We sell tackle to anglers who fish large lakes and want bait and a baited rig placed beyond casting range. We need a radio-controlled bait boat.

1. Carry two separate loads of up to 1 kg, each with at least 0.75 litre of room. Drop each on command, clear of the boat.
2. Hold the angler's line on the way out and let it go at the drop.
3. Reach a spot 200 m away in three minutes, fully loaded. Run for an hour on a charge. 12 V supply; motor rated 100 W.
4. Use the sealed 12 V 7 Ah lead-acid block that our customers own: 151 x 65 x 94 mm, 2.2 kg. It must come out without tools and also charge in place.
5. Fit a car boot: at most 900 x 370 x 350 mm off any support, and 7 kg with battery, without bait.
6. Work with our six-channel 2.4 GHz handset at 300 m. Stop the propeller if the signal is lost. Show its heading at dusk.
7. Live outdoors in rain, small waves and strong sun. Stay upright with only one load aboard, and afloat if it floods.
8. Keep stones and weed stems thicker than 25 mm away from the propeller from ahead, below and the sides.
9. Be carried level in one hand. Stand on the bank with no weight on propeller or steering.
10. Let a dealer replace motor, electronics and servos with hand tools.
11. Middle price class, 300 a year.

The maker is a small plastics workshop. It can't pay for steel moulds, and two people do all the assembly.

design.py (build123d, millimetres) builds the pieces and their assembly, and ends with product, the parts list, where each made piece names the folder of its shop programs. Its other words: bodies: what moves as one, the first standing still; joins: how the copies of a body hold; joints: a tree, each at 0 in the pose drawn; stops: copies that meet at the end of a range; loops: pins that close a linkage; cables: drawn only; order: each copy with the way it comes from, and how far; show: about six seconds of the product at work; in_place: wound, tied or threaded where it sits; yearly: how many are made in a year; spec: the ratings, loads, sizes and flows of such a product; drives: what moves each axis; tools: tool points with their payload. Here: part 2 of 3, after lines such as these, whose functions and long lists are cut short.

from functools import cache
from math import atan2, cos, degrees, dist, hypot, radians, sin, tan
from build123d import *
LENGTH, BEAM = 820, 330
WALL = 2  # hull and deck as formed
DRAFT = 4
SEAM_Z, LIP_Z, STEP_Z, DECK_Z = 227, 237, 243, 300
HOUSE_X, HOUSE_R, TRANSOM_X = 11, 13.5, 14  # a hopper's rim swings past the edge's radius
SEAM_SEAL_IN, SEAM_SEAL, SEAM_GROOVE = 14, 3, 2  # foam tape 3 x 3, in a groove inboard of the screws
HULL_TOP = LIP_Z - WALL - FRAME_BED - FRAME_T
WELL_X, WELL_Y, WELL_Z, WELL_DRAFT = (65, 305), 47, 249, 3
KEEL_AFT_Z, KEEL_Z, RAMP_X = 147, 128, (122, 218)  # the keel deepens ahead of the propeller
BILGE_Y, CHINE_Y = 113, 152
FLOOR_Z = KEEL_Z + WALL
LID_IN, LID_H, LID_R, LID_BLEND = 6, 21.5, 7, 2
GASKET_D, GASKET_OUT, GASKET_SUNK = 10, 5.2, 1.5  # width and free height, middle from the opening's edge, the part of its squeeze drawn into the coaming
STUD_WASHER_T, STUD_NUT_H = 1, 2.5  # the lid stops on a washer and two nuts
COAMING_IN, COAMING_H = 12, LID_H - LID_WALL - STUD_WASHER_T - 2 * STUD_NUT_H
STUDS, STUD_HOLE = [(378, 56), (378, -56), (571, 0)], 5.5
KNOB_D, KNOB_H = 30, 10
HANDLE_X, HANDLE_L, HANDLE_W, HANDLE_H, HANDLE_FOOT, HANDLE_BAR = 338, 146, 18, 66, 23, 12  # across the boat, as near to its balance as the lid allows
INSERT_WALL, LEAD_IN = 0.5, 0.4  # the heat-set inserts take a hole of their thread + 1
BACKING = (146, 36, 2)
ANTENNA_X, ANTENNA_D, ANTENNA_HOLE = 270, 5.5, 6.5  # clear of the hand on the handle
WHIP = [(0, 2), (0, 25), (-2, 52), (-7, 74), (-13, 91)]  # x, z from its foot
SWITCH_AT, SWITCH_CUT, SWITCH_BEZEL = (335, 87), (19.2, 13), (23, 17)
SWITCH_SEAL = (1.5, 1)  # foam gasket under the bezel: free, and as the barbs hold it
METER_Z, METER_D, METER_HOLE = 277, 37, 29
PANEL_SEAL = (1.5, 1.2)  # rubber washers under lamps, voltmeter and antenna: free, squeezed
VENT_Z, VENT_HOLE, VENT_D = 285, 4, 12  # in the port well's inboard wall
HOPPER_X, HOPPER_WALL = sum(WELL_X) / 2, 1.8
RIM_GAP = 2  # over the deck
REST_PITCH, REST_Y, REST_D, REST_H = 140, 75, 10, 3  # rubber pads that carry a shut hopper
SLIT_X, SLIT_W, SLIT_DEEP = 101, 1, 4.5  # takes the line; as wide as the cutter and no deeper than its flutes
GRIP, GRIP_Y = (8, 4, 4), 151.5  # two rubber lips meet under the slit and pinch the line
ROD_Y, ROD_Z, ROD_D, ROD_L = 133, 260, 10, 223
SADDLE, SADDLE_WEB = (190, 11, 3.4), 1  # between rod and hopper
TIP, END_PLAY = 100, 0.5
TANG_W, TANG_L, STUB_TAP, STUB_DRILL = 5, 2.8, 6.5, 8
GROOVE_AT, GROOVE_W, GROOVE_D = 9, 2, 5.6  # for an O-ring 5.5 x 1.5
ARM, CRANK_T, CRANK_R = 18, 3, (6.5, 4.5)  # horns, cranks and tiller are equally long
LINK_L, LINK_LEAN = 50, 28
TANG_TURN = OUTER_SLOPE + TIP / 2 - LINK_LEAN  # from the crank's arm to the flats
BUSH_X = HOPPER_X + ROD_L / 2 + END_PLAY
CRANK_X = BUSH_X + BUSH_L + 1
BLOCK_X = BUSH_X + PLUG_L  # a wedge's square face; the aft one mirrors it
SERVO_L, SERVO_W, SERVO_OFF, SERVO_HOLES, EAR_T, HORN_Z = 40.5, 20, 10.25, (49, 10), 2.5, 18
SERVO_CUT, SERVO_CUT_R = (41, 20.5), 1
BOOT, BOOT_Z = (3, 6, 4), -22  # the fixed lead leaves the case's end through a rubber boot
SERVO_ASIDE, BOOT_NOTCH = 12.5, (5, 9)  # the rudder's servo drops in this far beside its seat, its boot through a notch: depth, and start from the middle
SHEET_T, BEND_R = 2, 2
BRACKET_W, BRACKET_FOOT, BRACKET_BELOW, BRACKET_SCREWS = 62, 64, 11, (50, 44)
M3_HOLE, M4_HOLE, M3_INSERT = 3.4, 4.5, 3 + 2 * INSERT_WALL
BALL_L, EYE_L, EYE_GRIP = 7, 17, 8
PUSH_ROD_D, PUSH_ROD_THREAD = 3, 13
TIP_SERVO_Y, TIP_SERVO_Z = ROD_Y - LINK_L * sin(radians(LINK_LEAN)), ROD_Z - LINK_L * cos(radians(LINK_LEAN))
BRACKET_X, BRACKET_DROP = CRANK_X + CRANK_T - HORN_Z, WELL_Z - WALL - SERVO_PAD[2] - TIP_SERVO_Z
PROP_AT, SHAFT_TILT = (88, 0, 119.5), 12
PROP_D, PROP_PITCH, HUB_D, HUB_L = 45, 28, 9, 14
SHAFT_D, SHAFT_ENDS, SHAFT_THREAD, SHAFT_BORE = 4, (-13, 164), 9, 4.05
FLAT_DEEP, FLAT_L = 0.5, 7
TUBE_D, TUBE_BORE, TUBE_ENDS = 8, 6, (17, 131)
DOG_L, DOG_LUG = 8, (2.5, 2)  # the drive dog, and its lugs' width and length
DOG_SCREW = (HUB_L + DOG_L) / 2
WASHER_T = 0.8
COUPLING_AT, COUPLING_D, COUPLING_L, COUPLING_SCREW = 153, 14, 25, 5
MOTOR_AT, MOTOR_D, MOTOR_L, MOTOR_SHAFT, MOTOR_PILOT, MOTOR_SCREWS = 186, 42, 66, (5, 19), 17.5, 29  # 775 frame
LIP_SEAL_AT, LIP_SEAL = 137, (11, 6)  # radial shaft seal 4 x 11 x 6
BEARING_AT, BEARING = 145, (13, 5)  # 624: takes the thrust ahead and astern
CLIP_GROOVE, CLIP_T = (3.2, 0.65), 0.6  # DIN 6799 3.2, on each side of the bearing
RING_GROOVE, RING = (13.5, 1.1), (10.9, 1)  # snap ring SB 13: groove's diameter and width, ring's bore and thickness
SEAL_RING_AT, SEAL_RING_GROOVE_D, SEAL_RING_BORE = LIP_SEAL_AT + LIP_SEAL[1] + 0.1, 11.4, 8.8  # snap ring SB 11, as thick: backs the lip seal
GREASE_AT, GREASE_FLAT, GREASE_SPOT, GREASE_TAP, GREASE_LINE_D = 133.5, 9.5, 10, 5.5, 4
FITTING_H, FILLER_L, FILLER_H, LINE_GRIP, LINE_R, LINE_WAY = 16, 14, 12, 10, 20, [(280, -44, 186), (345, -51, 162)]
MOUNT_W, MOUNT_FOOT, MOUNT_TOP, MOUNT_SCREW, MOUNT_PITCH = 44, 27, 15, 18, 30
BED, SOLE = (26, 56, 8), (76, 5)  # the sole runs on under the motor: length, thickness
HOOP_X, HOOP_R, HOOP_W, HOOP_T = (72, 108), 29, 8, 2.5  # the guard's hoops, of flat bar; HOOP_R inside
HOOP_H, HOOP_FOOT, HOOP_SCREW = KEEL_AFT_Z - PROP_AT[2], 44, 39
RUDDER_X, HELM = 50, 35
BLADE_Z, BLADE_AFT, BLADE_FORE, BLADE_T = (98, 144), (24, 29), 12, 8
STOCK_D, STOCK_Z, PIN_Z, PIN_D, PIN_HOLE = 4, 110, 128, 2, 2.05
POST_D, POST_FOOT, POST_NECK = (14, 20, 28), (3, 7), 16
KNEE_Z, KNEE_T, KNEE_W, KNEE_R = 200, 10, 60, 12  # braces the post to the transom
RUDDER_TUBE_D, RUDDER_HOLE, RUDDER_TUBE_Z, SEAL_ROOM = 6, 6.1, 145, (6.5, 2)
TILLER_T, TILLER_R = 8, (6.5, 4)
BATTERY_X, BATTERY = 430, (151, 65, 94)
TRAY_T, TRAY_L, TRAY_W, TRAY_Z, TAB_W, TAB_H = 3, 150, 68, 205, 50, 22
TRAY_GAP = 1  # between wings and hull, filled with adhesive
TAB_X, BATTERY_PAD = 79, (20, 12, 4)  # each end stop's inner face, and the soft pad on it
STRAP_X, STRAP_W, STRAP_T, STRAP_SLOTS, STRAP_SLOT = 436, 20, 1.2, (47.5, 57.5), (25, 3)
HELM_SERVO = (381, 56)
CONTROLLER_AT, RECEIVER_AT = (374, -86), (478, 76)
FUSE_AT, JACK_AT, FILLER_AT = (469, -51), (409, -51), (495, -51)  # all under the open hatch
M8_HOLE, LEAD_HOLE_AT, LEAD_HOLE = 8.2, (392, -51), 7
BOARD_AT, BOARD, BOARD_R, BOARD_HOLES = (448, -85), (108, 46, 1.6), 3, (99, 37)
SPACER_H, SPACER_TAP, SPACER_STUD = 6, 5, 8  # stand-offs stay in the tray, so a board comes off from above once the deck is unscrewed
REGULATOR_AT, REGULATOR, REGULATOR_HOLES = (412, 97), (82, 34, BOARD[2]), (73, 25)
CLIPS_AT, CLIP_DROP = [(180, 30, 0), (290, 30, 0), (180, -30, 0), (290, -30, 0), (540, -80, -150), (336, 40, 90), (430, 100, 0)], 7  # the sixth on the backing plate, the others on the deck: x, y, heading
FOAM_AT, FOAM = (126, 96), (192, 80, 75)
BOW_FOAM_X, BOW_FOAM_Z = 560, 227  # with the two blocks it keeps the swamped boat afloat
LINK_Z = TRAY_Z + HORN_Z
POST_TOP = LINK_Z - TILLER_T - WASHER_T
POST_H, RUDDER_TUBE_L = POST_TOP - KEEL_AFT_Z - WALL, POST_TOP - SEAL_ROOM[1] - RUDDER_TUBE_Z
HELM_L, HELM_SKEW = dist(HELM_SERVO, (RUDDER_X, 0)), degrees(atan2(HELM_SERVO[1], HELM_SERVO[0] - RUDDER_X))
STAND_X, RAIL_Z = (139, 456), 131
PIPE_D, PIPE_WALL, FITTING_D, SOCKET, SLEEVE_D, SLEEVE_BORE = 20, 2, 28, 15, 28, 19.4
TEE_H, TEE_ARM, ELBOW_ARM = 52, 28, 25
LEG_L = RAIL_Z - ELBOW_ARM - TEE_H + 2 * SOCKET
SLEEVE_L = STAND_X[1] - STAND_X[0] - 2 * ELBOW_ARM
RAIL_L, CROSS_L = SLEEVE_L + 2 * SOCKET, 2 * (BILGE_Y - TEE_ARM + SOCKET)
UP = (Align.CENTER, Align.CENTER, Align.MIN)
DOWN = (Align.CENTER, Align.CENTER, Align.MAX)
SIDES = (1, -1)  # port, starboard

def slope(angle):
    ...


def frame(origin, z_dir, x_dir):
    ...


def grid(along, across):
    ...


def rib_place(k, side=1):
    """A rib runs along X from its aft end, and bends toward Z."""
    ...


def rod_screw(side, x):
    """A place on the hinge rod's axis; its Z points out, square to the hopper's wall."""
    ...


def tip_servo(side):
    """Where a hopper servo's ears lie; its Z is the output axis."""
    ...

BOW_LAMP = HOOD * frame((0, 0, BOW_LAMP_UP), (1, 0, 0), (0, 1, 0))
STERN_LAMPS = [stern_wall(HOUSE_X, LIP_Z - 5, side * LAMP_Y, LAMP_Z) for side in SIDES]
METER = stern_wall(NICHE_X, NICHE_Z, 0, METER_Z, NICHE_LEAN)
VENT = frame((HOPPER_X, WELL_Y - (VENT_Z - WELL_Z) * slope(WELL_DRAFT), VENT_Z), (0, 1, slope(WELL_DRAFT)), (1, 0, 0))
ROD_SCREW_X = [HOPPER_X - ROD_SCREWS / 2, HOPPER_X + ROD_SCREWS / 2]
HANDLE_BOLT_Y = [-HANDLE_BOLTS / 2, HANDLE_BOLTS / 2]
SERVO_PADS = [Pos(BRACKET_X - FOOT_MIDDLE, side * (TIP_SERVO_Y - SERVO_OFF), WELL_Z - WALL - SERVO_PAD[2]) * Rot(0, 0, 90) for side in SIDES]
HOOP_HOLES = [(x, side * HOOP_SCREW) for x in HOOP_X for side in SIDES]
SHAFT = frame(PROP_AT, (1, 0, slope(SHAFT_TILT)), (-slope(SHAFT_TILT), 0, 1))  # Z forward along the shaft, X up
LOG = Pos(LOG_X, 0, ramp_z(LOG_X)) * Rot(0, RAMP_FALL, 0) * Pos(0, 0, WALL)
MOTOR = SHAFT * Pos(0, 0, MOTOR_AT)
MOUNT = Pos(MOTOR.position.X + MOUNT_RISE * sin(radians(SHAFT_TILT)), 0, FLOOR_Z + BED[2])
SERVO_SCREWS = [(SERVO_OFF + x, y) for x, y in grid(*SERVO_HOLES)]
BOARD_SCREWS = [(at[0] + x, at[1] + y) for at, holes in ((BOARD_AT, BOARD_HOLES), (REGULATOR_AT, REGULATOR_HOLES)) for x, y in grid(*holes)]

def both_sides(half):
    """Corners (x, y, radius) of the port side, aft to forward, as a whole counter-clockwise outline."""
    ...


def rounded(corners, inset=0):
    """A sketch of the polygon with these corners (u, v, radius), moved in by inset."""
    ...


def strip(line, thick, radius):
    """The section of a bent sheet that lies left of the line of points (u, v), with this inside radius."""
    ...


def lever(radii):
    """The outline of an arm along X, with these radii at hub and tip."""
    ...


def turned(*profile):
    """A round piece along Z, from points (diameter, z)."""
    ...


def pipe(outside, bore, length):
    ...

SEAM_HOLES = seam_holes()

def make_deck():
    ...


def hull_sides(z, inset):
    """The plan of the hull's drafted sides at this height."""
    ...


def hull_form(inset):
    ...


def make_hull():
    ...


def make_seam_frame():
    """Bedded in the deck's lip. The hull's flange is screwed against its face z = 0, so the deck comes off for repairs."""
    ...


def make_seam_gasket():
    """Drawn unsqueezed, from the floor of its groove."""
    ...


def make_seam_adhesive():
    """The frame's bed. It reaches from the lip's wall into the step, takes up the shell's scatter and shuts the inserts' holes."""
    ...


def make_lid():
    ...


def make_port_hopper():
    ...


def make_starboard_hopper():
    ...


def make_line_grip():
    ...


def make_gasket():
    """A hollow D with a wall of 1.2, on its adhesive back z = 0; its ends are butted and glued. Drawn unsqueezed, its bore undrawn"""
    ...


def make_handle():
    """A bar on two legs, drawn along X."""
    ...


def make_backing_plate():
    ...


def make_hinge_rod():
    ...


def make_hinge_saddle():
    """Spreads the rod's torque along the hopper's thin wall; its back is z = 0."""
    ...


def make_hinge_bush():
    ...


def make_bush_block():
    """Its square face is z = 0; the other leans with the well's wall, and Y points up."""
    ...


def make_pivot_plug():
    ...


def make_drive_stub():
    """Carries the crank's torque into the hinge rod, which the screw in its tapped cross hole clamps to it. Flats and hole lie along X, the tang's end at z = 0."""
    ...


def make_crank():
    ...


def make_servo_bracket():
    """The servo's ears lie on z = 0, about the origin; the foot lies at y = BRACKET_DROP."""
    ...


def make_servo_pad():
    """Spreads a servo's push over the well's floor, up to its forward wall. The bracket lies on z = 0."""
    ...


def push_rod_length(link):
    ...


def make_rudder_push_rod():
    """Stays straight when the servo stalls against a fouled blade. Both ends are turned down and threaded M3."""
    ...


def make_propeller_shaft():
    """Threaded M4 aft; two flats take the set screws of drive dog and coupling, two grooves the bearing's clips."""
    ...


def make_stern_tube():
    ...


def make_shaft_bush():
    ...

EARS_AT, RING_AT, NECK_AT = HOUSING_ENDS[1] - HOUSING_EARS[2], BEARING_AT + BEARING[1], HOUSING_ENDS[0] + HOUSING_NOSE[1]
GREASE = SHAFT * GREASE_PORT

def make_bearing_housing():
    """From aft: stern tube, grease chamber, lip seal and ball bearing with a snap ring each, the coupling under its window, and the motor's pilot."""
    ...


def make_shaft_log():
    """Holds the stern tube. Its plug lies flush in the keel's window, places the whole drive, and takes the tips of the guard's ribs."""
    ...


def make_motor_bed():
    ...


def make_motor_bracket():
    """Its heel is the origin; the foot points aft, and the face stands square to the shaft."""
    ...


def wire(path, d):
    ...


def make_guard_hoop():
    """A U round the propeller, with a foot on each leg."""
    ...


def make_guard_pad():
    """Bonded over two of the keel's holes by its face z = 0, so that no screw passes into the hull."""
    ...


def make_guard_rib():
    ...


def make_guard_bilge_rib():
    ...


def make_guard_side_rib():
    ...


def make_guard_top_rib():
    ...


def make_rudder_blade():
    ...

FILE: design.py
def make_rudder_stock():
    """The flat, for the tiller's set screw, faces forward along the push rod."""
    with BuildPart() as p:
        add(turned((0, STOCK_Z), (STOCK_D - 1, STOCK_Z), (STOCK_D, STOCK_Z + 0.5), (STOCK_D, LINK_Z - 0.5), (STOCK_D - 1, LINK_Z), (0, LINK_Z)))
        with Locations(Rot(0, 0, HELM_SKEW) * Pos(STOCK_D - FLAT_DEEP, 0, LINK_Z)):
            Box(STOCK_D, STOCK_D, 2 * FLAT_L, mode=Mode.SUBTRACT)
        with Locations((0, 0, PIN_Z)):
            Cylinder(PIN_HOLE / 2, 2 * STOCK_D, rotation=(90, 0, 0), mode=Mode.SUBTRACT)
    return p.part


def make_rudder_tube():
    return pipe(RUDDER_TUBE_D, SHAFT_BORE, RUDDER_TUBE_L)


POST = [(POST_D[0], POST_H), (POST_D[0], POST_H - POST_NECK), (POST_D[1], POST_FOOT[1]), (POST_D[2], POST_FOOT[0]), (POST_D[2], 0)]


def make_rudder_post():
    """Holds the rudder tube up past the water line; the room in its top takes an O-ring 4 x 1.5."""
    return turned(*POST, (RUDDER_HOLE, 0), (RUDDER_HOLE, POST_H - SEAL_ROOM[1]), (SEAL_ROOM[0], POST_H - SEAL_ROOM[1]), (SEAL_ROOM[0], POST_H))


def make_rudder_knee():
    """Slips over the post's neck; its aft face leans with the transom."""
    aft = TRANSOM_X + WALL + (HULL_TOP - KNEE_Z) * slope(DRAFT) - RUDDER_X
    with BuildPart() as p:
        with BuildSketch():
            add(rounded(both_sides([(aft - 1, KNEE_W / 2, 0), (aft + 5, KNEE_W / 2, 3), (KNEE_R, KNEE_R - 3, KNEE_R - 2)])))
            Circle(POST_D[0] / 2 + 0.2, mode=Mode.SUBTRACT)
        extrude(amount=KNEE_T)
        split(bisect_by=Plane((aft, 0, 0), z_dir=(1, 0, slope(DRAFT))))
    return p.part


def make_tiller():
    with BuildPart() as p:
        with BuildSketch():
            add(lever(TILLER_R))
            Circle(SHAFT_BORE / 2, mode=Mode.SUBTRACT)
            with Locations((ARM, 0)):
                Circle(1.5, mode=Mode.SUBTRACT)
        extrude(amount=TILLER_T)
        with Locations(Plane.XZ.shift_origin((0, 0, TILLER_T / 2))):
            Cylinder(1.5, 2 * TILLER_R[0], align=UP, mode=Mode.SUBTRACT)
    return p.part


# ---- Battery tray, board, flotation

TRAY_H = TRAY_Z - FLOOR_Z
TRAY_HOLES = [((x - BATTERY_X, y), d) for d, places in (
    (M3_INSERT, [(HELM_SERVO[0] + x, HELM_SERVO[1] + y) for x, y in SERVO_SCREWS]), (M3_HOLE, BOARD_SCREWS), (M8_HOLE, [JACK_AT, FILLER_AT]), (LEAD_HOLE, [LEAD_HOLE_AT])) for x, y in places]
TRAY_SERVO = (HELM_SERVO[0] + SERVO_OFF - BATTERY_X, HELM_SERVO[1])
TRAY_SLOTS = [(STRAP_X - BATTERY_X, side * y) for side in SIDES for y in STRAP_SLOTS]


def tray_plan():
    """The tray from above: its wings reach the hull's sides."""
    with BuildSketch() as s:
        with Locations((-BATTERY_X, 0)):
            add(hull_sides(TRAY_Z - TRAY_T, WALL + TRAY_GAP))
        Rectangle(TRAY_L, BEAM, mode=Mode.INTERSECT)
        fillet(s.vertices(), 5)
    return s.sketch


def servo_window():
    """The rudder servo's seat, widened outboard. The notch for boot and lead lies beside the ears' inserts; the lead comes up again next to the case."""
    end, side = SERVO_CUT[0] / 2, SERVO_CUT[1] / 2
    corners = [(-end, -side), (end, -side), (end, BOOT_NOTCH[1]), (end + BOOT_NOTCH[0], BOOT_NOTCH[1]), (end + BOOT_NOTCH[0], side + SERVO_ASIDE), (-end, side + SERVO_ASIDE)]
    return rounded([(x, y, SERVO_CUT_R) for x, y in corners])


def make_battery_tray():
    """A trough for the battery, with a stop at each end and a wing on each side for the electrics."""
    wall, stop, wing = TRAY_W / 2 + TRAY_T, TAB_X + TRAY_T, TRAY_H - TRAY_T
    with BuildPart() as p:
        with BuildSketch(Plane.YZ):
            add(strip([(-BEAM / 2, wing), (-wall, wing), (-wall, 0), (wall, 0), (wall, wing), (BEAM / 2, wing)], TRAY_T, TRAY_T))
        extrude(amount=TRAY_L / 2, both=True)
        extrude(tray_plan(), amount=TRAY_H + 1, both=True, mode=Mode.INTERSECT)
        with BuildSketch(Plane.XZ):
            add(strip([(-stop, TAB_H), (-stop, 0), (stop, 0), (stop, TAB_H)], TRAY_T, TRAY_T))
        extrude(amount=TAB_W / 2, both=True)
        with BuildSketch(Plane.XY.offset(wing)):
            for at, d in TRAY_HOLES:
                with Locations(at):
                    Circle(d / 2)
            with Locations(TRAY_SERVO):
                add(servo_window())
            with Locations(TRAY_SLOTS):
                SlotOverall(*STRAP_SLOT)
        extrude(amount=TRAY_T, mode=Mode.SUBTRACT)
    return p.part


def bare_board(size, holes):
    with BuildPart() as p:
        with BuildSketch():
            RectangleRounded(*size[:2], BOARD_R)
            with Locations(grid(*holes)):
                Circle(1.6, mode=Mode.SUBTRACT)
        extrude(amount=size[2])
    return p.part


def make_power_and_lamp_board():
    return bare_board(BOARD, BOARD_HOLES)


def make_regulator_board():
    return bare_board(REGULATOR, REGULATOR_HOLES)


def make_flotation_block():
    with BuildPart() as p:
        Box(*FOAM, align=DOWN)
    return p.part


def make_bow_foam():
    """Poured behind a loose dam, and cut level."""
    with BuildPart() as p:
        add(hull_form(WALL))
        split(bisect_by=Plane.YZ.offset(BOW_FOAM_X))
        split(bisect_by=Plane.XY.offset(BOW_FOAM_Z), keep=Keep.BOTTOM)
    return p.part


# ---- Stand

def make_stand_leg():
    return pipe(PIPE_D, PIPE_D - 2 * PIPE_WALL, LEG_L)


def make_stand_rail():
    return pipe(PIPE_D, PIPE_D - 2 * PIPE_WALL, RAIL_L)


def make_stand_cross_pipe():
    return pipe(PIPE_D, PIPE_D - 2 * PIPE_WALL, CROSS_L)


def make_stand_sleeve():
    return pipe(SLEEVE_D, SLEEVE_BORE, SLEEVE_L)


# ---- Bought units

def make_tee():
    """The run lies along Z, the branch along X."""
    ends = [frame((0, 0, TEE_H / 2), (0, 0, 1), (1, 0, 0)), frame((0, 0, -TEE_H / 2), (0, 0, -1), (1, 0, 0)), frame((TEE_ARM, 0, 0), (1, 0, 0), (0, 1, 0))]
    with BuildPart() as p:
        Cylinder(FITTING_D / 2, TEE_H)
        with Locations(ends[2]):
            Cylinder(FITTING_D / 2 - 0.3, TEE_ARM, align=DOWN)
        fillet([e for e in p.edges().filter_by(GeomType.CIRCLE) if e.radius > PIPE_D / 2], 1.2)
        with Locations(ends):
            Cylinder(PIPE_D / 2 + 0.05, SOCKET, align=DOWN, mode=Mode.SUBTRACT)
        Cylinder(PIPE_D / 2 - PIPE_WALL, TEE_H, mode=Mode.SUBTRACT)
        with Locations(ends[2]):
            Cylinder(PIPE_D / 2 - PIPE_WALL - 0.3, TEE_ARM, align=DOWN, mode=Mode.SUBTRACT)
    return p.part


def make_elbow():
    """One socket points down, the other along X."""
    with BuildPart() as p:
        with BuildSketch(Plane.XY):
            Circle(FITTING_D / 2)
        extrude(amount=-ELBOW_ARM)
        Sphere(FITTING_D / 2)
        split(bisect_by=Plane((0, 0, 0), z_dir=(-1, 0, -1)))
        fillet(p.edges().sort_by(Axis.Z)[0], 1.2)
        with Locations((0, 0, -ELBOW_ARM)):
            Cylinder(PIPE_D / 2 + 0.05, SOCKET, align=UP, mode=Mode.SUBTRACT)
            Cylinder(PIPE_D / 2 - PIPE_WALL, ELBOW_ARM + 8, align=UP, mode=Mode.SUBTRACT)
        mirror(about=Plane((0, 0, 0), z_dir=(1, 0, 1)))
    return p.part


def make_knob():
    with BuildPart() as p:
        with BuildSketch(Plane.XZ):
            add(rounded([(0, 0, 0), (8, 0, 0), (9, 3, 0), (KNOB_D / 2, 4, 1), (KNOB_D / 2, KNOB_H - 1, 2), (10, KNOB_H - 1, 0), (9, KNOB_H, 0), (0, KNOB_H, 0)]))
        revolve(axis=Axis.Z)
        with PolarLocations(KNOB_D / 2 + 3, 10):
            Cylinder(4, KNOB_H, align=UP, mode=Mode.SUBTRACT)
        Cylinder(2.5, KNOB_H - 1.5, align=UP, mode=Mode.SUBTRACT)
    return p.part


def whip_path():
    with BuildLine(Plane.XZ) as path:
        Spline(WHIP, tangents=((0, 1), (-0.4, 1)))
    return path.wire()


def make_antenna():
    with BuildPart() as p:
        add(turned((0, -9), (6, -9), (6, 0), (10, 0), (10, 1), (8, WHIP[0][1]), (0, WHIP[0][1])))
        add(wire(whip_path(), ANTENNA_D))
    return p.part


def make_antenna_cap():
    with BuildPart() as p:
        with BuildSketch(Plane.XZ):
            add(rounded([(ANTENNA_D / 2 + 0.1, -3, 0), (4, -3, 0), (4, 9, 3), (0, 9, 0), (0, 0, 0), (ANTENNA_D / 2 + 0.1, 0, 0)]))
        revolve(axis=Axis.Z)
    return p.part


def make_switch():
    with BuildPart() as p:
        with BuildSketch():
            RectangleRounded(*SWITCH_BEZEL, 2.5)
        extrude(amount=3)
        with BuildSketch(Plane.XY.offset(3)):  # the rubber boot
            RectangleRounded(19, 13, 2.5)
        extrude(amount=5)
        fillet(p.edges().group_by(Axis.Z)[-1], 2)
        with BuildSketch():
            RectangleRounded(SWITCH_CUT[0] - 0.2, SWITCH_CUT[1] - 0.2, 1.5)
        extrude(amount=-14)
        with BuildSketch(Plane.XZ):  # snap barbs
            for k in (-1, 1):
                Polygon(*[(k * (SWITCH_CUT[0] / 2 + u), z) for u, z in ((-0.2, -WALL - SWITCH_SEAL[1]), (0.5, -WALL - SWITCH_SEAL[1]), (-0.2, -9))[::-k]], align=None)
        extrude(amount=3, both=True)
        with Locations((-4, 0, -14), (4, 0, -14)):
            Box(0.8, 6.3, 8, align=DOWN)
    return p.part


def make_switch_gasket():
    with BuildPart() as p:
        with BuildSketch():
            RectangleRounded(*SWITCH_BEZEL, 2.5)
            RectangleRounded(SWITCH_CUT[0] - 0.2, SWITCH_CUT[1] - 0.2, 1.5, mode=Mode.SUBTRACT)
        extrude(amount=SWITCH_SEAL[0])
    return p.part


def make_stern_lamp():
    return turned((0, -14), (12, -14), (12, 0), (17, 0), (17, 1.5), (14, 3), (11, 3), (11, 1), (0, 1))


def make_stern_lens():
    with BuildPart() as p:
        with BuildSketch(Plane.XZ):
            add(rounded([(0, 1, 0), (5.5, 1, 0), (5.5, 9, 4.5), (0, 9, 0)]))
        revolve(axis=Axis.Z)
    return p.part


def make_bow_lamp():
    return turned((0, -14), (12, -14), (12, 0), (18, 0), (18, 11), (16, 14), (14, 14), (14, 9), (0, 9))


def make_bow_lens():
    with BuildPart() as p:
        with BuildSketch(Plane.XZ):
            add(rounded([(0, 9, 0), (7, 9, 0), (7, 19, 5), (0, 19, 0)]))
        revolve(axis=Axis.Z)
    return p.part


def make_voltmeter():
    return turned((0, -24), (28.5, -24), (28.5, 0), (METER_D, 0), (METER_D, 1.5), (METER_D - 3, 3), (28, 3), (27, 2.4), (0, 2.4))


def make_voltmeter_nut():
    with BuildPart() as p:
        add(pipe(34, 28.5, 6))
        with PolarLocations(18, 12):
            Cylinder(2, 6, align=UP, mode=Mode.SUBTRACT)
    return p.part


def make_servo_case():
    """The ears' underside is z = 0, the output on the Z axis."""
    with BuildPart() as p:
        with Locations((SERVO_OFF, 0, -27)):
            Box(SERVO_L, SERVO_W, 37, align=UP)
        fillet(p.edges().filter_by(Axis.Z), 1.5)
        with Locations((SERVO_OFF, 0, 0)):
            Box(55, SERVO_W - 2, EAR_T, align=UP)
        Cylinder(6.5, 12, align=UP)
        with Locations((SERVO_OFF + SERVO_L / 2, 0, BOOT_Z)):
            Box(*BOOT, align=(Align.MIN, Align.CENTER, Align.CENTER))
        with Locations(SERVO_SCREWS):
            Cylinder(M3_HOLE / 2, EAR_T, align=UP, mode=Mode.SUBTRACT)
        with Locations((0, 0, 12)):
            Cylinder(3, 10, align=DOWN, mode=Mode.SUBTRACT)
    return p.part


def make_servo_horn():
    """The 25-tooth output shaft with its aluminium horn and centre screw."""
    with BuildPart() as p:
        add(turned((0, 2.05), (5.9, 2.05), (5.9, 12.3), (9, 12.3), (9, HORN_Z), (5.5, HORN_Z), (5, HORN_Z + 1.5), (0, HORN_Z + 1.5)))
        with BuildSketch(Plane.XY.offset(HORN_Z)):
            add(lever((5.5, 3.5)))
            with Locations((ARM, 0)):
                Circle(1.5, mode=Mode.SUBTRACT)
        extrude(amount=-CRANK_T)
    return p.part


def make_rod_end():
    with BuildPart() as p:
        Cylinder(4.5, 4)
        with Locations(Plane.YZ.offset(4)):
            Cylinder(2.6, EYE_L - 4, align=UP)
        Sphere(3.03, mode=Mode.SUBTRACT)
        with Locations(Plane.YZ.offset(EYE_L)):
            Cylinder(PUSH_ROD_D / 2, EYE_GRIP + 2, align=DOWN, mode=Mode.SUBTRACT)
    return p.part


def make_rod_end_ball():
    with BuildPart() as p:
        Sphere(3)
        Cylinder(2.2, BALL_L)
        Hole(1.53)
    return p.part


def make_motor_can():
    """The mounting face is z = 0, and the shaft points to -Z."""
    shaft = MOTOR_SHAFT[0] + 0.05
    with BuildPart() as p:
        add(turned((shaft, -4.5), (MOTOR_PILOT, -4.5), (MOTOR_PILOT, 0), (MOTOR_D - 2, 0), (MOTOR_D, 1), (MOTOR_D, MOTOR_L), (15, MOTOR_L),
                   (15, MOTOR_L + 4), (shaft, MOTOR_L + 4), (shaft, 52), (29, 52), (29, 9), (shaft, 9)))
        with GridLocations(0, MOTOR_SCREWS, 1, 2):
            Cylinder(2, 6, align=UP, mode=Mode.SUBTRACT)
        with Locations([(0, side * 15, MOTOR_L) for side in SIDES]):  # terminals
            Box(4.8, 0.8, 7, align=UP)
        with Locations((0, 0, MOTOR_L - 14)):  # cooling slots
            with PolarLocations(MOTOR_D / 2, 4, 45):
                Box(5, 11, 6, mode=Mode.SUBTRACT)
    return p.part


def make_motor_rotor():
    d, out = MOTOR_SHAFT
    with BuildPart() as p:
        add(turned((0, -out), (d - 0.8, -out), (d, 0.4 - out), (d, 11), (28, 11), (28, 50), (d, 50), (d, MOTOR_L + 4), (0, MOTOR_L + 4)))
        with Locations((d - FLAT_DEEP, 0, -out)):
            Box(d, d, 22, mode=Mode.SUBTRACT)
    return p.part


def make_coupling():
    """Two hubs and their elastomer spider, drawn as one"""
    half = COUPLING_L / 2
    with BuildPart() as p:
        add(turned((SHAFT_D, 0), (COUPLING_D, 0), (COUPLING_D, half - 2), (COUPLING_D - 1.5, half - 2), (COUPLING_D - 1.5, half + 2), (COUPLING_D, half + 2),
                   (COUPLING_D, COUPLING_L), (MOTOR_SHAFT[0], COUPLING_L), (MOTOR_SHAFT[0], half), (SHAFT_D, half)))
        with Locations([Plane.YZ.shift_origin((0, 0, z)) for z in (COUPLING_SCREW, COUPLING_L - COUPLING_SCREW)]):
            Cylinder(1.5, COUPLING_D, align=UP, mode=Mode.SUBTRACT)
    return p.part


def make_propeller():
    """Three blades, lofted through sections at the helix angle of their radius. The hub's slot takes the drive dog."""
    with BuildPart() as blade:
        for r, chord, thick in ((3, 9, 2.4), (9, 14, 1.8), (15, 17, 1.4), (20, 12, 1.1), (PROP_D / 2, 4, 0.8)):
            angle = atan2(PROP_PITCH, radians(360) * r)
            with BuildSketch(Plane((r, 0, 0), x_dir=(0, cos(angle), -sin(angle)), z_dir=(1, 0, 0))):
                Ellipse(chord / 2, thick / 2)
        loft()
    with BuildPart() as p:
        Cylinder(HUB_D / 2, HUB_L)
        with PolarLocations(0, 3):
            add(blade.part)
        Hole(SHAFT_BORE / 2)
        with Locations((0, 0, HUB_L / 2)):
            Box(HUB_D, DOG_LUG[0] + 0.1, DOG_LUG[1] + 0.2, align=DOWN, mode=Mode.SUBTRACT)
    return p.part


def make_drive_dog():
    with BuildPart() as p:
        Box(HUB_D - 1, *DOG_LUG, align=DOWN)
        Cylinder(HUB_D / 2, DOG_L, align=UP)
        Cylinder(SHAFT_BORE / 2, 3 * DOG_L, mode=Mode.SUBTRACT)
        with Locations(Plane.YZ.shift_origin((0, 0, DOG_L / 2))):
            Cylinder(1.5, HUB_D, align=UP, mode=Mode.SUBTRACT)
    return p.part


def make_lip_seal():
    """Its sprung lip faces the water, at z = 0, and is drawn as it is before the shaft widens it."""
    d, wide = LIP_SEAL
    return turned((d - 0.6, 0), (d, 0.5), (d, wide), (SHAFT_D + 0.6, wide), (SHAFT_D + 0.6, 3), (SHAFT_D - 0.4, 1.8), (SHAFT_D + 0.6, 0.8),
                  (SHAFT_D + 3, 0.8), (SHAFT_D + 3, wide - 2), (d - 2.4, wide - 2), (d - 2.4, 0))


def open_ring(outside, bore, thick, gap):
    """A clip or snap ring that is open toward X."""
    with BuildPart() as p:
        add(pipe(outside, bore, thick))
        Box(outside, gap, 2 * thick, align=(Align.MIN, Align.CENTER, Align.CENTER), mode=Mode.SUBTRACT)
    return p.part


def make_grease_fitting():
    with BuildPart() as p:
        add(hex_bolt(5, 4, 8, 6))
        Cylinder(3.9, FITTING_H, align=UP)
        Hole(1.25)
        with Locations((0, 0, FITTING_H)):
            Hole(GREASE_LINE_D / 2, LINE_GRIP)
    return p.part


def make_grease_filler():
    """A bulkhead union M8 x 1. It takes the line from below, and from above its plug or a syringe's stub of 4 mm tube; no grease gun fits it."""
    with BuildPart() as p:
        add(hex_bolt(8, FILLER_L, 11, 3))
        Cylinder(3.9, FILLER_H, align=UP)
        Hole(1.25)
        with Locations(lift(FILLER_H), lift(-FILLER_L) * FLIP):
            Hole(GREASE_LINE_D / 2, LINE_GRIP)
    return p.part


def make_filler_plug():
    return turned((0, -LINE_GRIP), (GREASE_LINE_D, -LINE_GRIP), (GREASE_LINE_D, 3), (6, 3), (6, 12), (0, 12))


def make_grease_line():
    """From the bearing housing, under the tray's starboard wing, up to the filler. Its bore is left undrawn"""
    start, rise = [(GREASE * Pos(0, 0, FITTING_H + up)).position for up in (-LINE_GRIP, 1.5 * LINE_R)]
    with BuildLine() as path:
        FilletPolyline(start, rise, *LINE_WAY, (*FILLER_AT, LINE_WAY[-1][2]), (*FILLER_AT, TRAY_Z - FILLER_L + LINE_GRIP), radius=LINE_R)
    return wire(path.wire(), GREASE_LINE_D)


def casing(length, width, height):
    with BuildPart() as p:
        Box(length, width, height, align=UP)
        fillet(p.edges(), 2.5)
    return p.part


BATTERY_POLES = [(BATTERY[0] / 2 - 12, -side * 22) for side in SIDES]  # plus, minus; forward, where they lie under the open hatch


def make_battery():
    with BuildPart() as p:
        add(casing(*BATTERY))
        with Locations([(x, y, BATTERY[2]) for x, y in BATTERY_POLES]):  # 6.3 mm blades
            Box(6.3, 0.8, 6, align=UP)
    return p.part


def make_battery_pad():
    with BuildPart() as p:
        Box(*BATTERY_PAD, align=DOWN)
    return p.part


def make_battery_strap():
    top = FLOOR_Z + TRAY_T + BATTERY[2] - TRAY_Z
    near, far = STRAP_SLOTS[0] + STRAP_SLOT[1] / 2 - STRAP_T, STRAP_SLOTS[1] - STRAP_SLOT[1] / 2 + STRAP_T
    half = [(BATTERY[1] / 2 - 1, top), (near, 3), (near, -TRAY_T - STRAP_T), (far, -TRAY_T - STRAP_T), (far, 4), (near - 5, 13)]
    with BuildPart() as p:
        with BuildSketch(Plane.YZ):
            add(strip([(-y, z) for y, z in reversed(half)] + half, STRAP_T, 0.2))
        extrude(amount=STRAP_W / 2, both=True)
    return p.part


def make_speed_controller():
    with BuildPart() as p:
        add(casing(36, 46, 17))
        with Locations((0, 0, 17)):  # heat sink
            with GridLocations(4.5, 0, 7, 1):
                Box(1.5, 34, 9, align=UP)
    return p.part


def make_fuse_holder():
    with BuildPart() as p:
        add(casing(32, 14, 14))
        with Locations((0, 0, 8)):
            add(casing(25, 11, 18))
    return p.part


def make_receiver():
    with BuildPart() as p:
        add(casing(40, 26, 13))
        with Locations((-14, 0, 13)):  # sockets of the six channels and the supply
            Box(8, 20, 2, align=UP)
    return p.part


def make_board_spacer():
    with BuildPart() as p:
        add(hex_bolt(3, SPACER_STUD, 5.5, SPACER_H))
        with Locations((0, 0, SPACER_H)):
            Hole(1.5, SPACER_TAP)
    return p.part


def make_cable_clip():
    with BuildPart() as p:
        Box(14, 14, 2, align=DOWN)
        with BuildSketch(Plane.YZ):
            with Locations((0, -CLIP_DROP)):
                Circle(5.5)
                Circle(4.3, mode=Mode.SUBTRACT)
        extrude(amount=3, both=True)
    return p.part


# ---- Standard parts

def screw(d, length, head, high, key):
    """A socket screw; a button head if it is lower than d."""
    with BuildPart() as p:
        Cylinder(d / 2, length, align=DOWN)
        with BuildSketch(Plane.XZ):
            add(rounded([(0, 0, 0), (head / 2, 0, 0), (head / 2, high, 0.8 * high if high < d else 0.3), (0, high, 0)]))
        revolve(axis=Axis.Z)
        with BuildSketch(Plane.XY.offset(high)):
            RegularPolygon(key / 2, 6, major_radius=False)
        extrude(amount=-0.6 * high, mode=Mode.SUBTRACT)
    return p.part


def button_screw(d, length):
    return screw(d, length, 1.9 * d, 0.55 * d, {3: 2, 4: 2.5, 5: 3}[d])


def nut(d, flats, high):
    with BuildPart() as p:
        with BuildSketch():
            RegularPolygon(flats / 2, 6, major_radius=False)
            Circle(d / 2, mode=Mode.SUBTRACT)
        extrude(amount=high)
    return p.part


def hex_bolt(d, length, flats, high):
    with BuildPart() as p:
        with BuildSketch():
            RegularPolygon(flats / 2, 6, major_radius=False)
        extrude(amount=high)
        Cylinder(d / 2, length, align=DOWN)
    return p.part


def pin(d, z0, z1):
    return turned((0, z0), (d, z0), (d, z1), (0, z1))


def insert(d, length):
    return turned((d, 0), (d, -length), (d + 2 * INSERT_WALL, -length), (d + 2 * INSERT_WALL, 0))


def make_charging_socket():
    return turned((0, -13), (6.5, -13), (6.5, -8), (8, -8), (8, 0), (10, 0), (10, 2), (5.7, 2), (5.7, -8), (2, -8), (2, 1), (0, 1))


def o_ring(bore, cord):
    with BuildPart() as p:
        Torus((bore + cord) / 2, cord / 2)
    return p.part


# ---- Places

FLIP = Rot(180, 0, 0)
ALONG_X = frame((0, 0, 0), (1, 0, 0), (0, 1, 0))


def lift(z):
    return Pos(0, 0, z)


def arm_frame(origin, side):
    """A horn's or crank's frame with the hopper shut: half of the stroke short of square to the link."""
    angle = radians(LINK_LEAN - TIP / 2)
    return frame(origin, (1, 0, 0), (0, -side * cos(angle), sin(angle)))


TIP_HORNS = [arm_frame(tip_servo(side).position, side) for side in SIDES]
CRANKS = [arm_frame((CRANK_X, side * ROD_Y, ROD_Z), side) for side in SIDES]
STUBS = [crank * lift(TANG_L) * Rot(0, 0, -side * TANG_TURN) for crank, side in zip(CRANKS, SIDES)]
SERVOS = [*[tip_servo(side) for side in SIDES], Pos(*HELM_SERVO, TRAY_Z)]  # port, starboard, rudder
HORNS = [*TIP_HORNS, SERVOS[2] * Rot(0, 0, 90 + HELM_SKEW)]
TILLER = Pos(RUDDER_X, 0, LINK_Z - TILLER_T) * Rot(0, 0, 90 + HELM_SKEW)
PINS = [(horn * Pos(ARM, 0, HORN_Z + BALL_L / 2), arm * Pos(ARM, 0, thick + BALL_L / 2))
        for horn, arm, thick in zip(HORNS, [*CRANKS, TILLER], (CRANK_T, CRANK_T, TILLER_T))]  # the two balls of each link
EYES = [frame(a.position, a.z_axis.direction, b.position - a.position) for pair in PINS for a, b in (pair, pair[::-1])]
LINKS = [eye * Pos(EYE_L - EYE_GRIP, 0, 0) * ALONG_X * FLIP for eye in EYES[::2]]
SERVO_BOLTS = [servo * Pos(x, y, 0) for servo in SERVOS for x, y in SERVO_SCREWS]
ROD_BOLTS = [rod_screw(side, x) * FLIP for side in SIDES for x in ROD_SCREW_X]
PANEL_FITTINGS = [*STERN_LAMPS, BOW_LAMP]
ON_SEAL, SEAL_SEAT = lift(PANEL_SEAL[1]), lift((PANEL_SEAL[1] - PANEL_SEAL[0]) / 2)
ROD_GRIP = ROD_D / 2 + SADDLE_WEB + HOPPER_WALL
PAD_BOLTS = [pad * Pos(x, y, 0) * FLIP for pad in SERVO_PADS for x, y in grid(*BRACKET_SCREWS)]
BLOCKS = [frame((HOPPER_X + end * (BLOCK_X - HOPPER_X), side * ROD_Y, ROD_Z), (end, 0, 0), (0, end, 0)) for side in SIDES for end in (-1, 1)]
CORNERS = [(x, side) for side in SIDES for x in STAND_X]
ANTENNA = Pos(ANTENNA_X, 0, DECK_Z)
WHIP_END = ANTENNA * ON_SEAL * frame(whip_path() @ 1, whip_path() % 1, (0, 1, 0))
BED_AT = MOUNT * Pos(-MOUNT_SCREW, 0, -BED[2])
BATTERY_AT = Pos(BATTERY_X, 0, FLOOR_Z + TRAY_T)
BOARD_Z = TRAY_Z + SPACER_H
RUDDER = Pos(RUDDER_X, 0, 0)
COAMING_Z = DECK_Z + COAMING_H
CLIPS = [Pos(x, y, DECK_Z - WALL - (BACKING[2] if k == 5 else 0)) * Rot(0, 0, heading) for k, (x, y, heading) in enumerate(CLIPS_AT)]

if __name__ == "__main__":
    tee, elbow, leg, rail, cross, sleeve = make_tee(), make_elbow(), make_stand_leg(), make_stand_rail(), make_stand_cross_pipe(), make_stand_sleeve()
    rod, bush, plug, crank, bracket = make_hinge_rod(), make_hinge_bush(), make_pivot_plug(), make_crank(), make_servo_bracket()
    case, horn, eye, ball, link = make_servo_case(), make_servo_horn(), make_rod_end(), make_rod_end_ball(), pin(PUSH_ROD_D, -push_rod_length(LINK_L), 0)

    stub, block, servo_pad, grip, foam = make_drive_stub(), make_bush_block(), make_servo_pad(), make_line_grip(), make_flotation_block()
    hoop, bilge_rib, side_rib, top_rib, battery_pad = make_guard_hoop(), make_guard_bilge_rib(), make_guard_side_rib(), make_guard_top_rib(), make_battery_pad()
    knob, lamp, lens, lamp_nut, clip = make_knob(), make_stern_lamp(), make_stern_lens(), nut(12, 15, 3), make_cable_clip()
    saddle, pad, rest, lamp_seal = make_hinge_saddle(), make_guard_pad(), turned((0, 0), (REST_D, 0), (REST_D - 1.6, -REST_H), (0, -REST_H)), pipe(17, 12, PANEL_SEAL[0])
    m3x6, m3x10, m3x18 = (button_screw(3, length) for length in (6, 10, 18))
    m4x8, m4x10, m5x12 = button_screw(4, 8), screw(4, 10, 7, 4, 3), button_screw(5, 12)
    link_screw, set_screw, stud = screw(3, 10, 5.5, 3, 2.5), pin(3, -5, 0), hex_bolt(5, 20, 8, 3.5)
    lock_nut, jam_nut, stud_nut, panel_nut = nut(3, 5.5, 4), nut(3, 5.5, 2.4), nut(5, 8, STUD_NUT_H), nut(8, 13, 4)
    washer3, nylon5, nylon4 = pipe(7, 3.2, 0.5), pipe(10, 5.3, STUD_WASHER_T), pipe(9, 4.3, WASHER_T)
    shaft_clip, spacer = open_ring(7, CLIP_GROOVE[0], CLIP_T, 2.8), make_board_spacer()
    insert3, short_insert3, tray_insert3, insert4, insert5 = insert(3, 6), insert(3, 4), insert(3, TRAY_T), insert(4, 6), insert(5, 8)
    seal4, seal5 = o_ring(4, 1.5), o_ring(5.5, 1.5)
    assembly = Compound(children=[
        Pos() * make_hull(),  # Hull-1
        Pos() * make_deck(),  # Deck-1
        Pos() * make_seam_adhesive(),  # Seam adhesive-1
        lift(HULL_TOP) * make_seam_frame(),  # Seam frame-1
        lift(HULL_TOP + SEAM_GROOVE) * make_seam_gasket(),  # Seam gasket-1
        *[Pos(x, y, HULL_TOP) * FLIP * short_insert3 for x, y in SEAM_HOLES],  # Seam insert
        *[Pos(x, y, HULL_TOP - WALL) * FLIP * m3x6 for x, y in SEAM_HOLES],  # Seam screw
        Pos() * make_lid(),  # Hatch lid-1
        lift(COAMING_Z - GASKET_SUNK) * make_gasket(),  # Hatch gasket-1
        *[Pos(x, y, COAMING_Z - WALL - STUD_WASHER_T) * FLIP * stud for x, y in STUDS],  # Hatch stud
        *[Pos(x, y, z) * nylon5 for z in (COAMING_Z - WALL - STUD_WASHER_T, COAMING_Z) for x, y in STUDS],  # Stud washer
        *[Pos(x, y, COAMING_Z + STUD_WASHER_T + k * STUD_NUT_H) * stud_nut for k in (0, 1) for x, y in STUDS],  # Stud nut
        *[Pos(x, y, DECK_Z + LID_H) * knob for x, y in STUDS],  # Hatch knob
        Pos(HANDLE_X, 0, DECK_Z) * Rot(0, 0, 90) * make_handle(),  # Handle-1
        *[Pos(HANDLE_X, y, DECK_Z) * FLIP * insert5 for y in HANDLE_BOLT_Y],  # Handle insert
        Pos(HANDLE_X, 0, DECK_Z - WALL - BACKING[2]) * Rot(0, 0, 90) * make_backing_plate(),  # Backing plate-1
        *[Pos(HANDLE_X, y, DECK_Z - WALL - BACKING[2]) * FLIP * m5x12 for y in HANDLE_BOLT_Y],  # Handle screw
        ANTENNA * ON_SEAL * make_antenna(),  # Antenna-1
        ANTENNA * SEAL_SEAT * pipe(10, 6, PANEL_SEAL[0]),  # Antenna gasket-1
        WHIP_END * make_antenna_cap(),  # Antenna cap-1
        ANTENNA * lift(-WALL) * FLIP * nut(6, 10, 3),  # Antenna nut-1
        Pos(*SWITCH_AT, DECK_Z + SWITCH_SEAL[1]) * make_switch(),  # Main switch-1
        Pos(*SWITCH_AT, DECK_Z + (SWITCH_SEAL[1] - SWITCH_SEAL[0]) / 2) * make_switch_gasket(),  # Switch gasket-1
        *[place * ON_SEAL * lamp for place in STERN_LAMPS],  # Stern lamp
        *[place * ON_SEAL * lens for place in STERN_LAMPS],  # Stern lamp lens
        BOW_LAMP * ON_SEAL * make_bow_lamp(),  # Bow lamp-1
        BOW_LAMP * ON_SEAL * make_bow_lens(),  # Bow lamp lens-1
        *[place * SEAL_SEAT * lamp_seal for place in PANEL_FITTINGS],  # Lamp gasket
        *[place * lift(-WALL) * FLIP * lamp_nut for place in PANEL_FITTINGS],  # Lamp nut
        METER * ON_SEAL * make_voltmeter(),  # Voltmeter-1
        METER * SEAL_SEAT * pipe(METER_D, 28.5, PANEL_SEAL[0]),  # Voltmeter gasket-1
        METER * lift(-WALL) * FLIP * make_voltmeter_nut(),  # Voltmeter nut-1
        *[Pos(FOAM_AT[0], side * FOAM_AT[1], WELL_Z - WALL) * foam for side in SIDES],  # Flotation block
        Pos() * make_bow_foam(),  # Bow foam-1
        VENT * pin(VENT_D, 0, 0.4),  # Vent patch-1
        *[place * clip for place in CLIPS],  # Cable clip

        Pos() * make_port_hopper(),  # Port hopper-1
        Pos() * make_starboard_hopper(),  # Starboard hopper-1
        *[Pos(SLIT_X + k * GRIP[0] / 2, side * GRIP_Y, DECK_Z + RIM_GAP - GRIP[2] / 2) * grip for side in SIDES for k in (-1, 1)],  # Line grip
        *[Pos(HOPPER_X + k * REST_PITCH / 2, side * REST_Y, WELL_Z) * FLIP * rest for side in SIDES for k in (-1, 1)],  # Rest pad
        *[rod_screw(side, HOPPER_X) * lift(-ROD_D / 2 - SADDLE_WEB) * saddle for side in SIDES],  # Hinge saddle
        *[rod_screw(side, HOPPER_X) * rod for side in SIDES],  # Hinge rod
        *[place * lift(-ROD_D / 2) * FLIP * m3x18 for place in ROD_BOLTS],  # Hopper screw
        *[place * lift(ROD_GRIP) * washer3 for place in ROD_BOLTS],  # Hopper washer
        *[place * lift(ROD_GRIP + 0.5) * lock_nut for place in ROD_BOLTS],  # Hopper nut
        *[Pos(BUSH_X, side * ROD_Y, ROD_Z) * ALONG_X * bush for side in SIDES],  # Hinge bush
        *[place * block for place in BLOCKS],  # Bush block
        *[Pos(2 * HOPPER_X - BLOCK_X, side * ROD_Y, ROD_Z) * ALONG_X * plug for side in SIDES],  # Pivot plug
        *[place * stub for place in STUBS],  # Drive stub
        *[place * lift(-GROOVE_AT - GROOVE_W / 2) * seal5 for place in STUBS],  # Stub seal
        CRANKS[0] * crank,  # Crank-1
        CRANKS[1] * lift(CRANK_T) * FLIP * crank,  # Crank-2
        *[place * lift(CRANK_T) * washer3 for place in CRANKS],  # Crank washer
        *[place * lift(CRANK_T + 0.5) * m3x6 for place in CRANKS],  # Crank screw
        *[Pos(BRACKET_X, side * (TIP_SERVO_Y - SERVO_OFF), TIP_SERVO_Z) * ALONG_X * bracket for side in SIDES],  # Servo bracket
        *[place * servo_pad for place in SERVO_PADS],  # Servo pad
        *[place * short_insert3 for place in PAD_BOLTS],  # Bracket insert
        *[place * lift(SHEET_T) * m3x6 for place in PAD_BOLTS],  # Bracket screw
        *[place * case for place in SERVOS],  # Servo
        *[place * horn for place in HORNS],  # Servo horn
        *[place * lift(EAR_T) * m3x10 for place in SERVO_BOLTS[:8]],  # Servo screw
        *[place * lift(-SHEET_T) * FLIP * lock_nut for place in SERVO_BOLTS[:8]],  # Servo nut
        *[place * lift(EAR_T) * m3x6 for place in SERVO_BOLTS[8:]],  # Rudder servo screw
        *[place * tray_insert3 for place in SERVO_BOLTS[8:]],  # Tray insert
        *[place * eye for place in EYES],  # Rod end
        *[place * ball for place in EYES],  # Rod end ball
        *[place * lift(BALL_L / 2) * link_screw for place in EYES[:-1]],  # Link screw, thread lock
        EYES[-1] * lift(BALL_L / 2) * screw(3, 12, 5.5, 3, 2.5),  # Tiller screw, thread lock-1
        *[place * Pos(EYE_L, 0, 0) * ALONG_X * jam_nut for place in EYES],  # Jam nut
        *[place * link for place in LINKS[:2]],  # Hopper push rod
        LINKS[2] * make_rudder_push_rod(),  # Rudder push rod-1

        RUDDER * make_rudder_blade(),  # Rudder blade-1
        RUDDER * make_rudder_stock(),  # Rudder stock-1
        RUDDER * Pos(0, BLADE_T / 2, PIN_Z) * Rot(90, 0, 0) * pin(PIN_D, 0, BLADE_T),  # Rudder pin-1
        RUDDER * lift(KEEL_AFT_Z + WALL) * make_rudder_post(),  # Rudder post-1
        RUDDER * lift(KNEE_Z) * make_rudder_knee(),  # Rudder knee-1
        RUDDER * lift(RUDDER_TUBE_Z) * make_rudder_tube(),  # Rudder tube-1
        RUDDER * lift(POST_TOP - SEAL_ROOM[1] + 0.75) * seal4,  # Rudder seal-1
        RUDDER * lift(POST_TOP) * nylon4,  # Thrust washer-1
        TILLER * make_tiller(),  # Tiller-1
        TILLER * Pos(0, FLAT_DEEP - STOCK_D / 2 - 5, TILLER_T / 2) * Rot(90, 0, 0) * set_screw,  # Set screw-1

        LOG * make_shaft_log(),  # Shaft log-1
        SHAFT * make_stern_tube(),  # Stern tube-1
        SHAFT * lift(TUBE_ENDS[0]) * make_shaft_bush(),  # Shaft bush-1
        SHAFT * make_bearing_housing(),  # Bearing housing-1
        SHAFT * lift(LIP_SEAL_AT) * make_lip_seal(),  # Shaft seal-1
        SHAFT * lift(SEAL_RING_AT) * open_ring(SEAL_RING_GROOVE_D, SEAL_RING_BORE, RING[1], 3.5),  # Seal snap ring-1
        SHAFT * lift(BEARING_AT) * pipe(BEARING[0], 7.4, BEARING[1]),  # Bearing outer ring-1
        SHAFT * lift(BEARING_AT) * pipe(6.9, SHAFT_D, BEARING[1]),  # Bearing inner ring-1
        *[SHAFT * lift(z) * shaft_clip for z in (BEARING_AT - CLIP_T, RING_AT)],  # Shaft clip
        SHAFT * lift(RING_AT) * open_ring(RING_GROOVE[0], *RING, 4),  # Snap ring-1
        GREASE * make_grease_fitting(),  # Grease fitting-1
        Pos() * make_grease_line(),  # Grease line-1
        Pos(*FILLER_AT, TRAY_Z) * make_grease_filler(),  # Grease filler-1
        Pos(*FILLER_AT, TRAY_Z + FILLER_H) * make_filler_plug(),  # Filler plug-1
        SHAFT * make_propeller_shaft(),  # Propeller shaft-1
        SHAFT * make_propeller(),  # Propeller-1
        SHAFT * lift(-HUB_L / 2) * FLIP * nut(4, 7, 5),  # Propeller lock nut-1
        SHAFT * lift(HUB_L / 2) * make_drive_dog(),  # Drive dog-1
        SHAFT * Pos(SHAFT_D / 2 - FLAT_DEEP + 3, 0, DOG_SCREW) * ALONG_X * pin(3, -3, 0),  # Dog screw-1
        SHAFT * lift(COUPLING_AT) * make_coupling(),  # Coupling-1
        SHAFT * Pos(SHAFT_D / 2 - FLAT_DEEP + 5, 0, COUPLING_AT + COUPLING_SCREW) * ALONG_X * set_screw,  # Set screw-2
        SHAFT * Pos(MOTOR_SHAFT[0] / 2 - FLAT_DEEP + 5, 0, COUPLING_AT + COUPLING_L - COUPLING_SCREW) * ALONG_X * set_screw,  # Set screw-3
        MOTOR * make_motor_can(),  # Motor-1
        MOTOR * make_motor_rotor(),  # Motor rotor-1
        MOUNT * make_motor_bracket(),  # Motor bracket-1
        *[MOTOR * Pos(0, side * MOTOR_SCREWS / 2, EARS_AT - MOTOR_AT) * FLIP * m4x10 for side in SIDES],  # Motor screw
        BED_AT * make_motor_bed(),  # Motor bed-1
        *[BED_AT * Pos(0, side * MOUNT_PITCH / 2, BED[2]) * insert4 for side in SIDES],  # Insert
        *[BED_AT * Pos(0, side * MOUNT_PITCH / 2, BED[2] + SHEET_T) * m4x8 for side in SIDES],  # Bed screw
        *[Pos(x, 0, PROP_AT[2]) * hoop for x in HOOP_X],  # Guard hoop
        rib_place(0) * make_guard_rib(),  # Guard rib-1
        *[rib_place(1, side) * bilge_rib for side in SIDES],  # Guard bilge rib
        *[rib_place(2, side) * side_rib for side in SIDES],  # Guard side rib
        *[rib_place(3, side) * top_rib for side in SIDES],  # Guard top rib
        *[Pos(x, y, KEEL_AFT_Z - HOOP_T) * FLIP * m3x10 for x, y in HOOP_HOLES],  # Guard screw
        *[Pos(sum(HOOP_X) / 2, side * HOOP_SCREW, KEEL_AFT_Z + WALL) * pad for side in SIDES],  # Guard pad
        *[Pos(x, y, KEEL_AFT_Z + WALL) * FLIP * insert3 for x, y in HOOP_HOLES],  # Pad insert

        Pos(BATTERY_X, 0, FLOOR_Z) * make_battery_tray(),  # Battery tray-1
        *[BATTERY_AT * frame((k * TAB_X, 0, TAB_H / 2), (k, 0, 0), (0, 1, 0)) * battery_pad for k in (-1, 1)],  # Battery pad
        BATTERY_AT * make_battery(),  # Battery-1
        Pos(STRAP_X, 0, TRAY_Z) * make_battery_strap(),  # Battery strap-1
        Pos(*CONTROLLER_AT, TRAY_Z) * make_speed_controller(),  # Speed controller-1
        Pos(*FUSE_AT, TRAY_Z) * make_fuse_holder(),  # Fuse-1
        Pos(*JACK_AT, TRAY_Z) * make_charging_socket(),  # Charging socket-1
        *[Pos(*at, TRAY_Z - TRAY_T) * FLIP * panel_nut for at in (JACK_AT, FILLER_AT)],  # Panel nut
        Pos(*RECEIVER_AT, TRAY_Z) * make_receiver(),  # Receiver-1
        Pos(*BOARD_AT, BOARD_Z) * make_power_and_lamp_board(),  # Power and lamp board-1
        Pos(*REGULATOR_AT, BOARD_Z) * make_regulator_board(),  # Regulator board-1
        *[Pos(x, y, TRAY_Z) * spacer for x, y in BOARD_SCREWS],  # Board spacer
        *[Pos(x, y, BOARD_Z + BOARD[2]) * m3x6 for x, y in BOARD_SCREWS],  # Board screw
        *[Pos(x, y, TRAY_Z - TRAY_T) * FLIP * lock_nut for x, y in BOARD_SCREWS],  # Board nut

        *[Pos(x, side * BILGE_Y, TEE_H / 2) * Rot(0, 0, -side * 90) * tee for x, side in CORNERS],  # Stand tee
        *[Pos(x, side * BILGE_Y, TEE_H - SOCKET) * leg for x, side in CORNERS],  # Stand leg
        *[Pos(x, side * BILGE_Y, RAIL_Z) * Rot(0, 0, 180 * STAND_X.index(x)) * elbow for x, side in CORNERS],  # Stand elbow
        *[Pos(x, CROSS_L / 2, TEE_H / 2) * Rot(90, 0, 0) * cross for x in STAND_X],  # Stand cross pipe
        *[Pos(STAND_X[0] + ELBOW_ARM - SOCKET, side * BILGE_Y, RAIL_Z) * ALONG_X * rail for side in SIDES],  # Stand rail
        *[Pos(STAND_X[0] + ELBOW_ARM, side * BILGE_Y, RAIL_Z) * ALONG_X * sleeve for side in SIDES],  # Stand sleeve
    ])


def made(material, finish, **more):
    return {"material": material, "finish": finish, **more}


def unit(name, finish, grams, *threads, material="ABS"):
    return {"bought": name, "finish": finish, "material": material, "grams": grams, "threads": list(threads)}


def thread(male, d, pitch, start, end):
    return {"male": male, "d": d, "pitch": pitch, "from": start, "to": end}


def copies(name, *numbers):
    return [f"{name}-{k}" for k in numbers]


def point(place, *at):
    return [round(v, 3) for v in (place * Pos(*at)).position]


def way(place, sign=1):
    return [round(sign * v, 5) for v in place.z_axis.direction]


def put(what, side=None, travel=30):
    what = [what] if isinstance(what, str) else what
    return {"put": what, "from": side, "travel": travel} if side else {"put": what}


def group(name, *steps):
    return {"group": name, "steps": list(steps)}


def cable(d, colour, *points):
    """A lead through these points, which passes each along the line between its neighbours."""
    ways = [(Vector(b) - Vector(a)).normalized() for a, b in zip([points[0], *points], [*points[1:], points[-1]])]
    return {"d": d, "finish": f"{colour} rubber", "through": [["boat", list(p), [round(v, 3) for v in along]] for p, along in zip(points, ways)]}


def ribbon(d, colours, pitch, *points):
    """Cores that run side by side, and spread to the pitch (a vector) of the plug at their end."""
    across, spread = Vector(pitch), [Vector(pitch)] * 2
    for before, after in zip(points[-3::-1], points[-2::-1]):
        along = (Vector(after) - Vector(before)).normalized()
        across = (across - along * across.dot(along)).normalized()
        spread.insert(0, across * d)
    middle = (len(colours) - 1) / 2
    return [cable(d, colour, *[[round(v, 2) for v in Vector(p) + step * (k - middle)] for p, step in zip(points, spread)]) for k, colour in enumerate(colours)]


POLES, PAIR, THREE, PITCH = (("red", 1), ("black", -1)), ("black", "red"), ("brown", "red", "orange"), (2.5, 0, 0)
BLACK, WHITE, YELLOW = "black plastic", "white plastic", "#e2f000 plastic"
STAINLESS, ALUMINIUM, SHEET = "stainless steel 304", "aluminium 6061-T6", "aluminium 5052-H32"
ABOVE, BELOW, FORE, AFT = [0, 0, 1], [0, 0, -1], [1, 0, 0], [-1, 0, 0]
SERVO_NAME = "waterproof metal-gear servo 6 V 13 kg cm with potentiometer and 25T horn"
MOTOR_NAME = "775 brushed DC motor 12 V 100 W 6600 rpm with suppression capacitors"
ROD_END_NAME, STERN_LAMP_NAME, BOW_LAMP_NAME = "ball rod end M3", "sealed red LED panel lamp M12, 12 V 0.3 W", "sealed white LED panel lamp M12, 12 V 1 W"
LINK_SCREW, TILLER_SCREW = "Link screw, thread lock", "Tiller screw, thread lock"
LINK_SCREWS = [*copies(LINK_SCREW, 1, 2, 3, 4, 5), f"{TILLER_SCREW}-1"]
LAMP_THREAD = thread(True, 12, 0.75, [0, 0, 0], [0, 0, -14])
ROD_THREADS = [thread(True, 3, 0.5, [0, 0, end], [0, 0, end + k * PUSH_ROD_THREAD]) for end, k in ((0, -1), (-push_rod_length(HELM_L), 1))]
RIBS = ["Guard rib-1", *[name for kind in ("bilge", "side", "top") for name in copies(f"Guard {kind} rib", 1, 2)]]

MADE = {
    "Hull": made("ASA", BLACK), "Deck": made("ASA", YELLOW), "Hatch lid": made("ASA", BLACK), "Seam frame": made("ABS", BLACK),
    "Port hopper": made("ASA", BLACK), "Starboard hopper": made("ASA", BLACK),
    "Handle": made("PA12", BLACK), "Backing plate": made(SHEET, "aluminium"),
    "Hinge rod": made(ALUMINIUM, "aluminium"), "Hinge saddle": made("ASA", BLACK), "Hinge bush": made("ASA", BLACK), "Pivot plug": made("ASA", BLACK),
    "Drive stub": made(STAINLESS, "stainless steel"), "Crank": made(STAINLESS, "stainless steel"), "Servo bracket": made(SHEET, "aluminium"),
    "Bush block": made("ASA", BLACK), "Servo pad": made("ABS", "grey plastic"), "Line grip": made("rubber EPDM", "black rubber"),
    "Rudder push rod": made(STAINLESS, "stainless steel", threads=ROD_THREADS),
    "Rudder blade": made("PA12", BLACK), "Rudder stock": made(STAINLESS, "stainless steel"), "Rudder post": made("ABS", "grey plastic"),
    "Rudder knee": made("ABS", "grey plastic"), "Rudder tube": made("brass C360", "brass"), "Tiller": made(ALUMINIUM, "aluminium"),
    "Shaft log": made("ABS", BLACK), "Stern tube": made("brass C260", "brass"), "Shaft bush": made("phosphor bronze", "bronze"), "Bearing housing": made(ALUMINIUM, "aluminium"),
    "Propeller shaft": made(STAINLESS, "stainless steel"), "Motor bracket": made(SHEET, "aluminium"), "Motor bed": made("ABS", "grey plastic"),
    **{f"Guard {name}": made(STAINLESS, "stainless steel") for name in ("hoop", "rib", "bilge rib", "side rib", "top rib")}, "Guard pad": made("ABS", "grey plastic"),
    "Battery tray": made("ABS", WHITE), "Power and lamp board": made("FR4", "green"), "Regulator board": made("FR4", "green"), "Flotation block": made("foam", "white foam"),
    "Stand leg": made("PVC", WHITE), "Stand rail": made("PVC", WHITE), "Stand cross pipe": made("PVC", WHITE), "Stand sleeve": made("foam", "#77777f foam")}
UNITS = {
    "Motor": unit(MOTOR_NAME, "zinc steel", 240, *[thread(False, 4, 0.7, [0, y, 0], [0, y, 6]) for y in (MOTOR_SCREWS / 2, -MOTOR_SCREWS / 2)], material="mild steel S235"),
    "Motor rotor": unit(MOTOR_NAME, "steel", 110, material="stainless steel 420"),
    "Coupling": unit("flexible jaw coupling 14 x 25, bores 4 and 5", "aluminium", 9,
                     *[thread(False, 3, 0.5, [COUPLING_D / 2, 0, z], [2, 0, z]) for z in (COUPLING_SCREW, COUPLING_L - COUPLING_SCREW)], material=ALUMINIUM),
    "Propeller": unit("three-blade left-hand boat propeller 45 x 28, slotted hub, bore 4", BLACK, 3, material="PA6-GF30"),
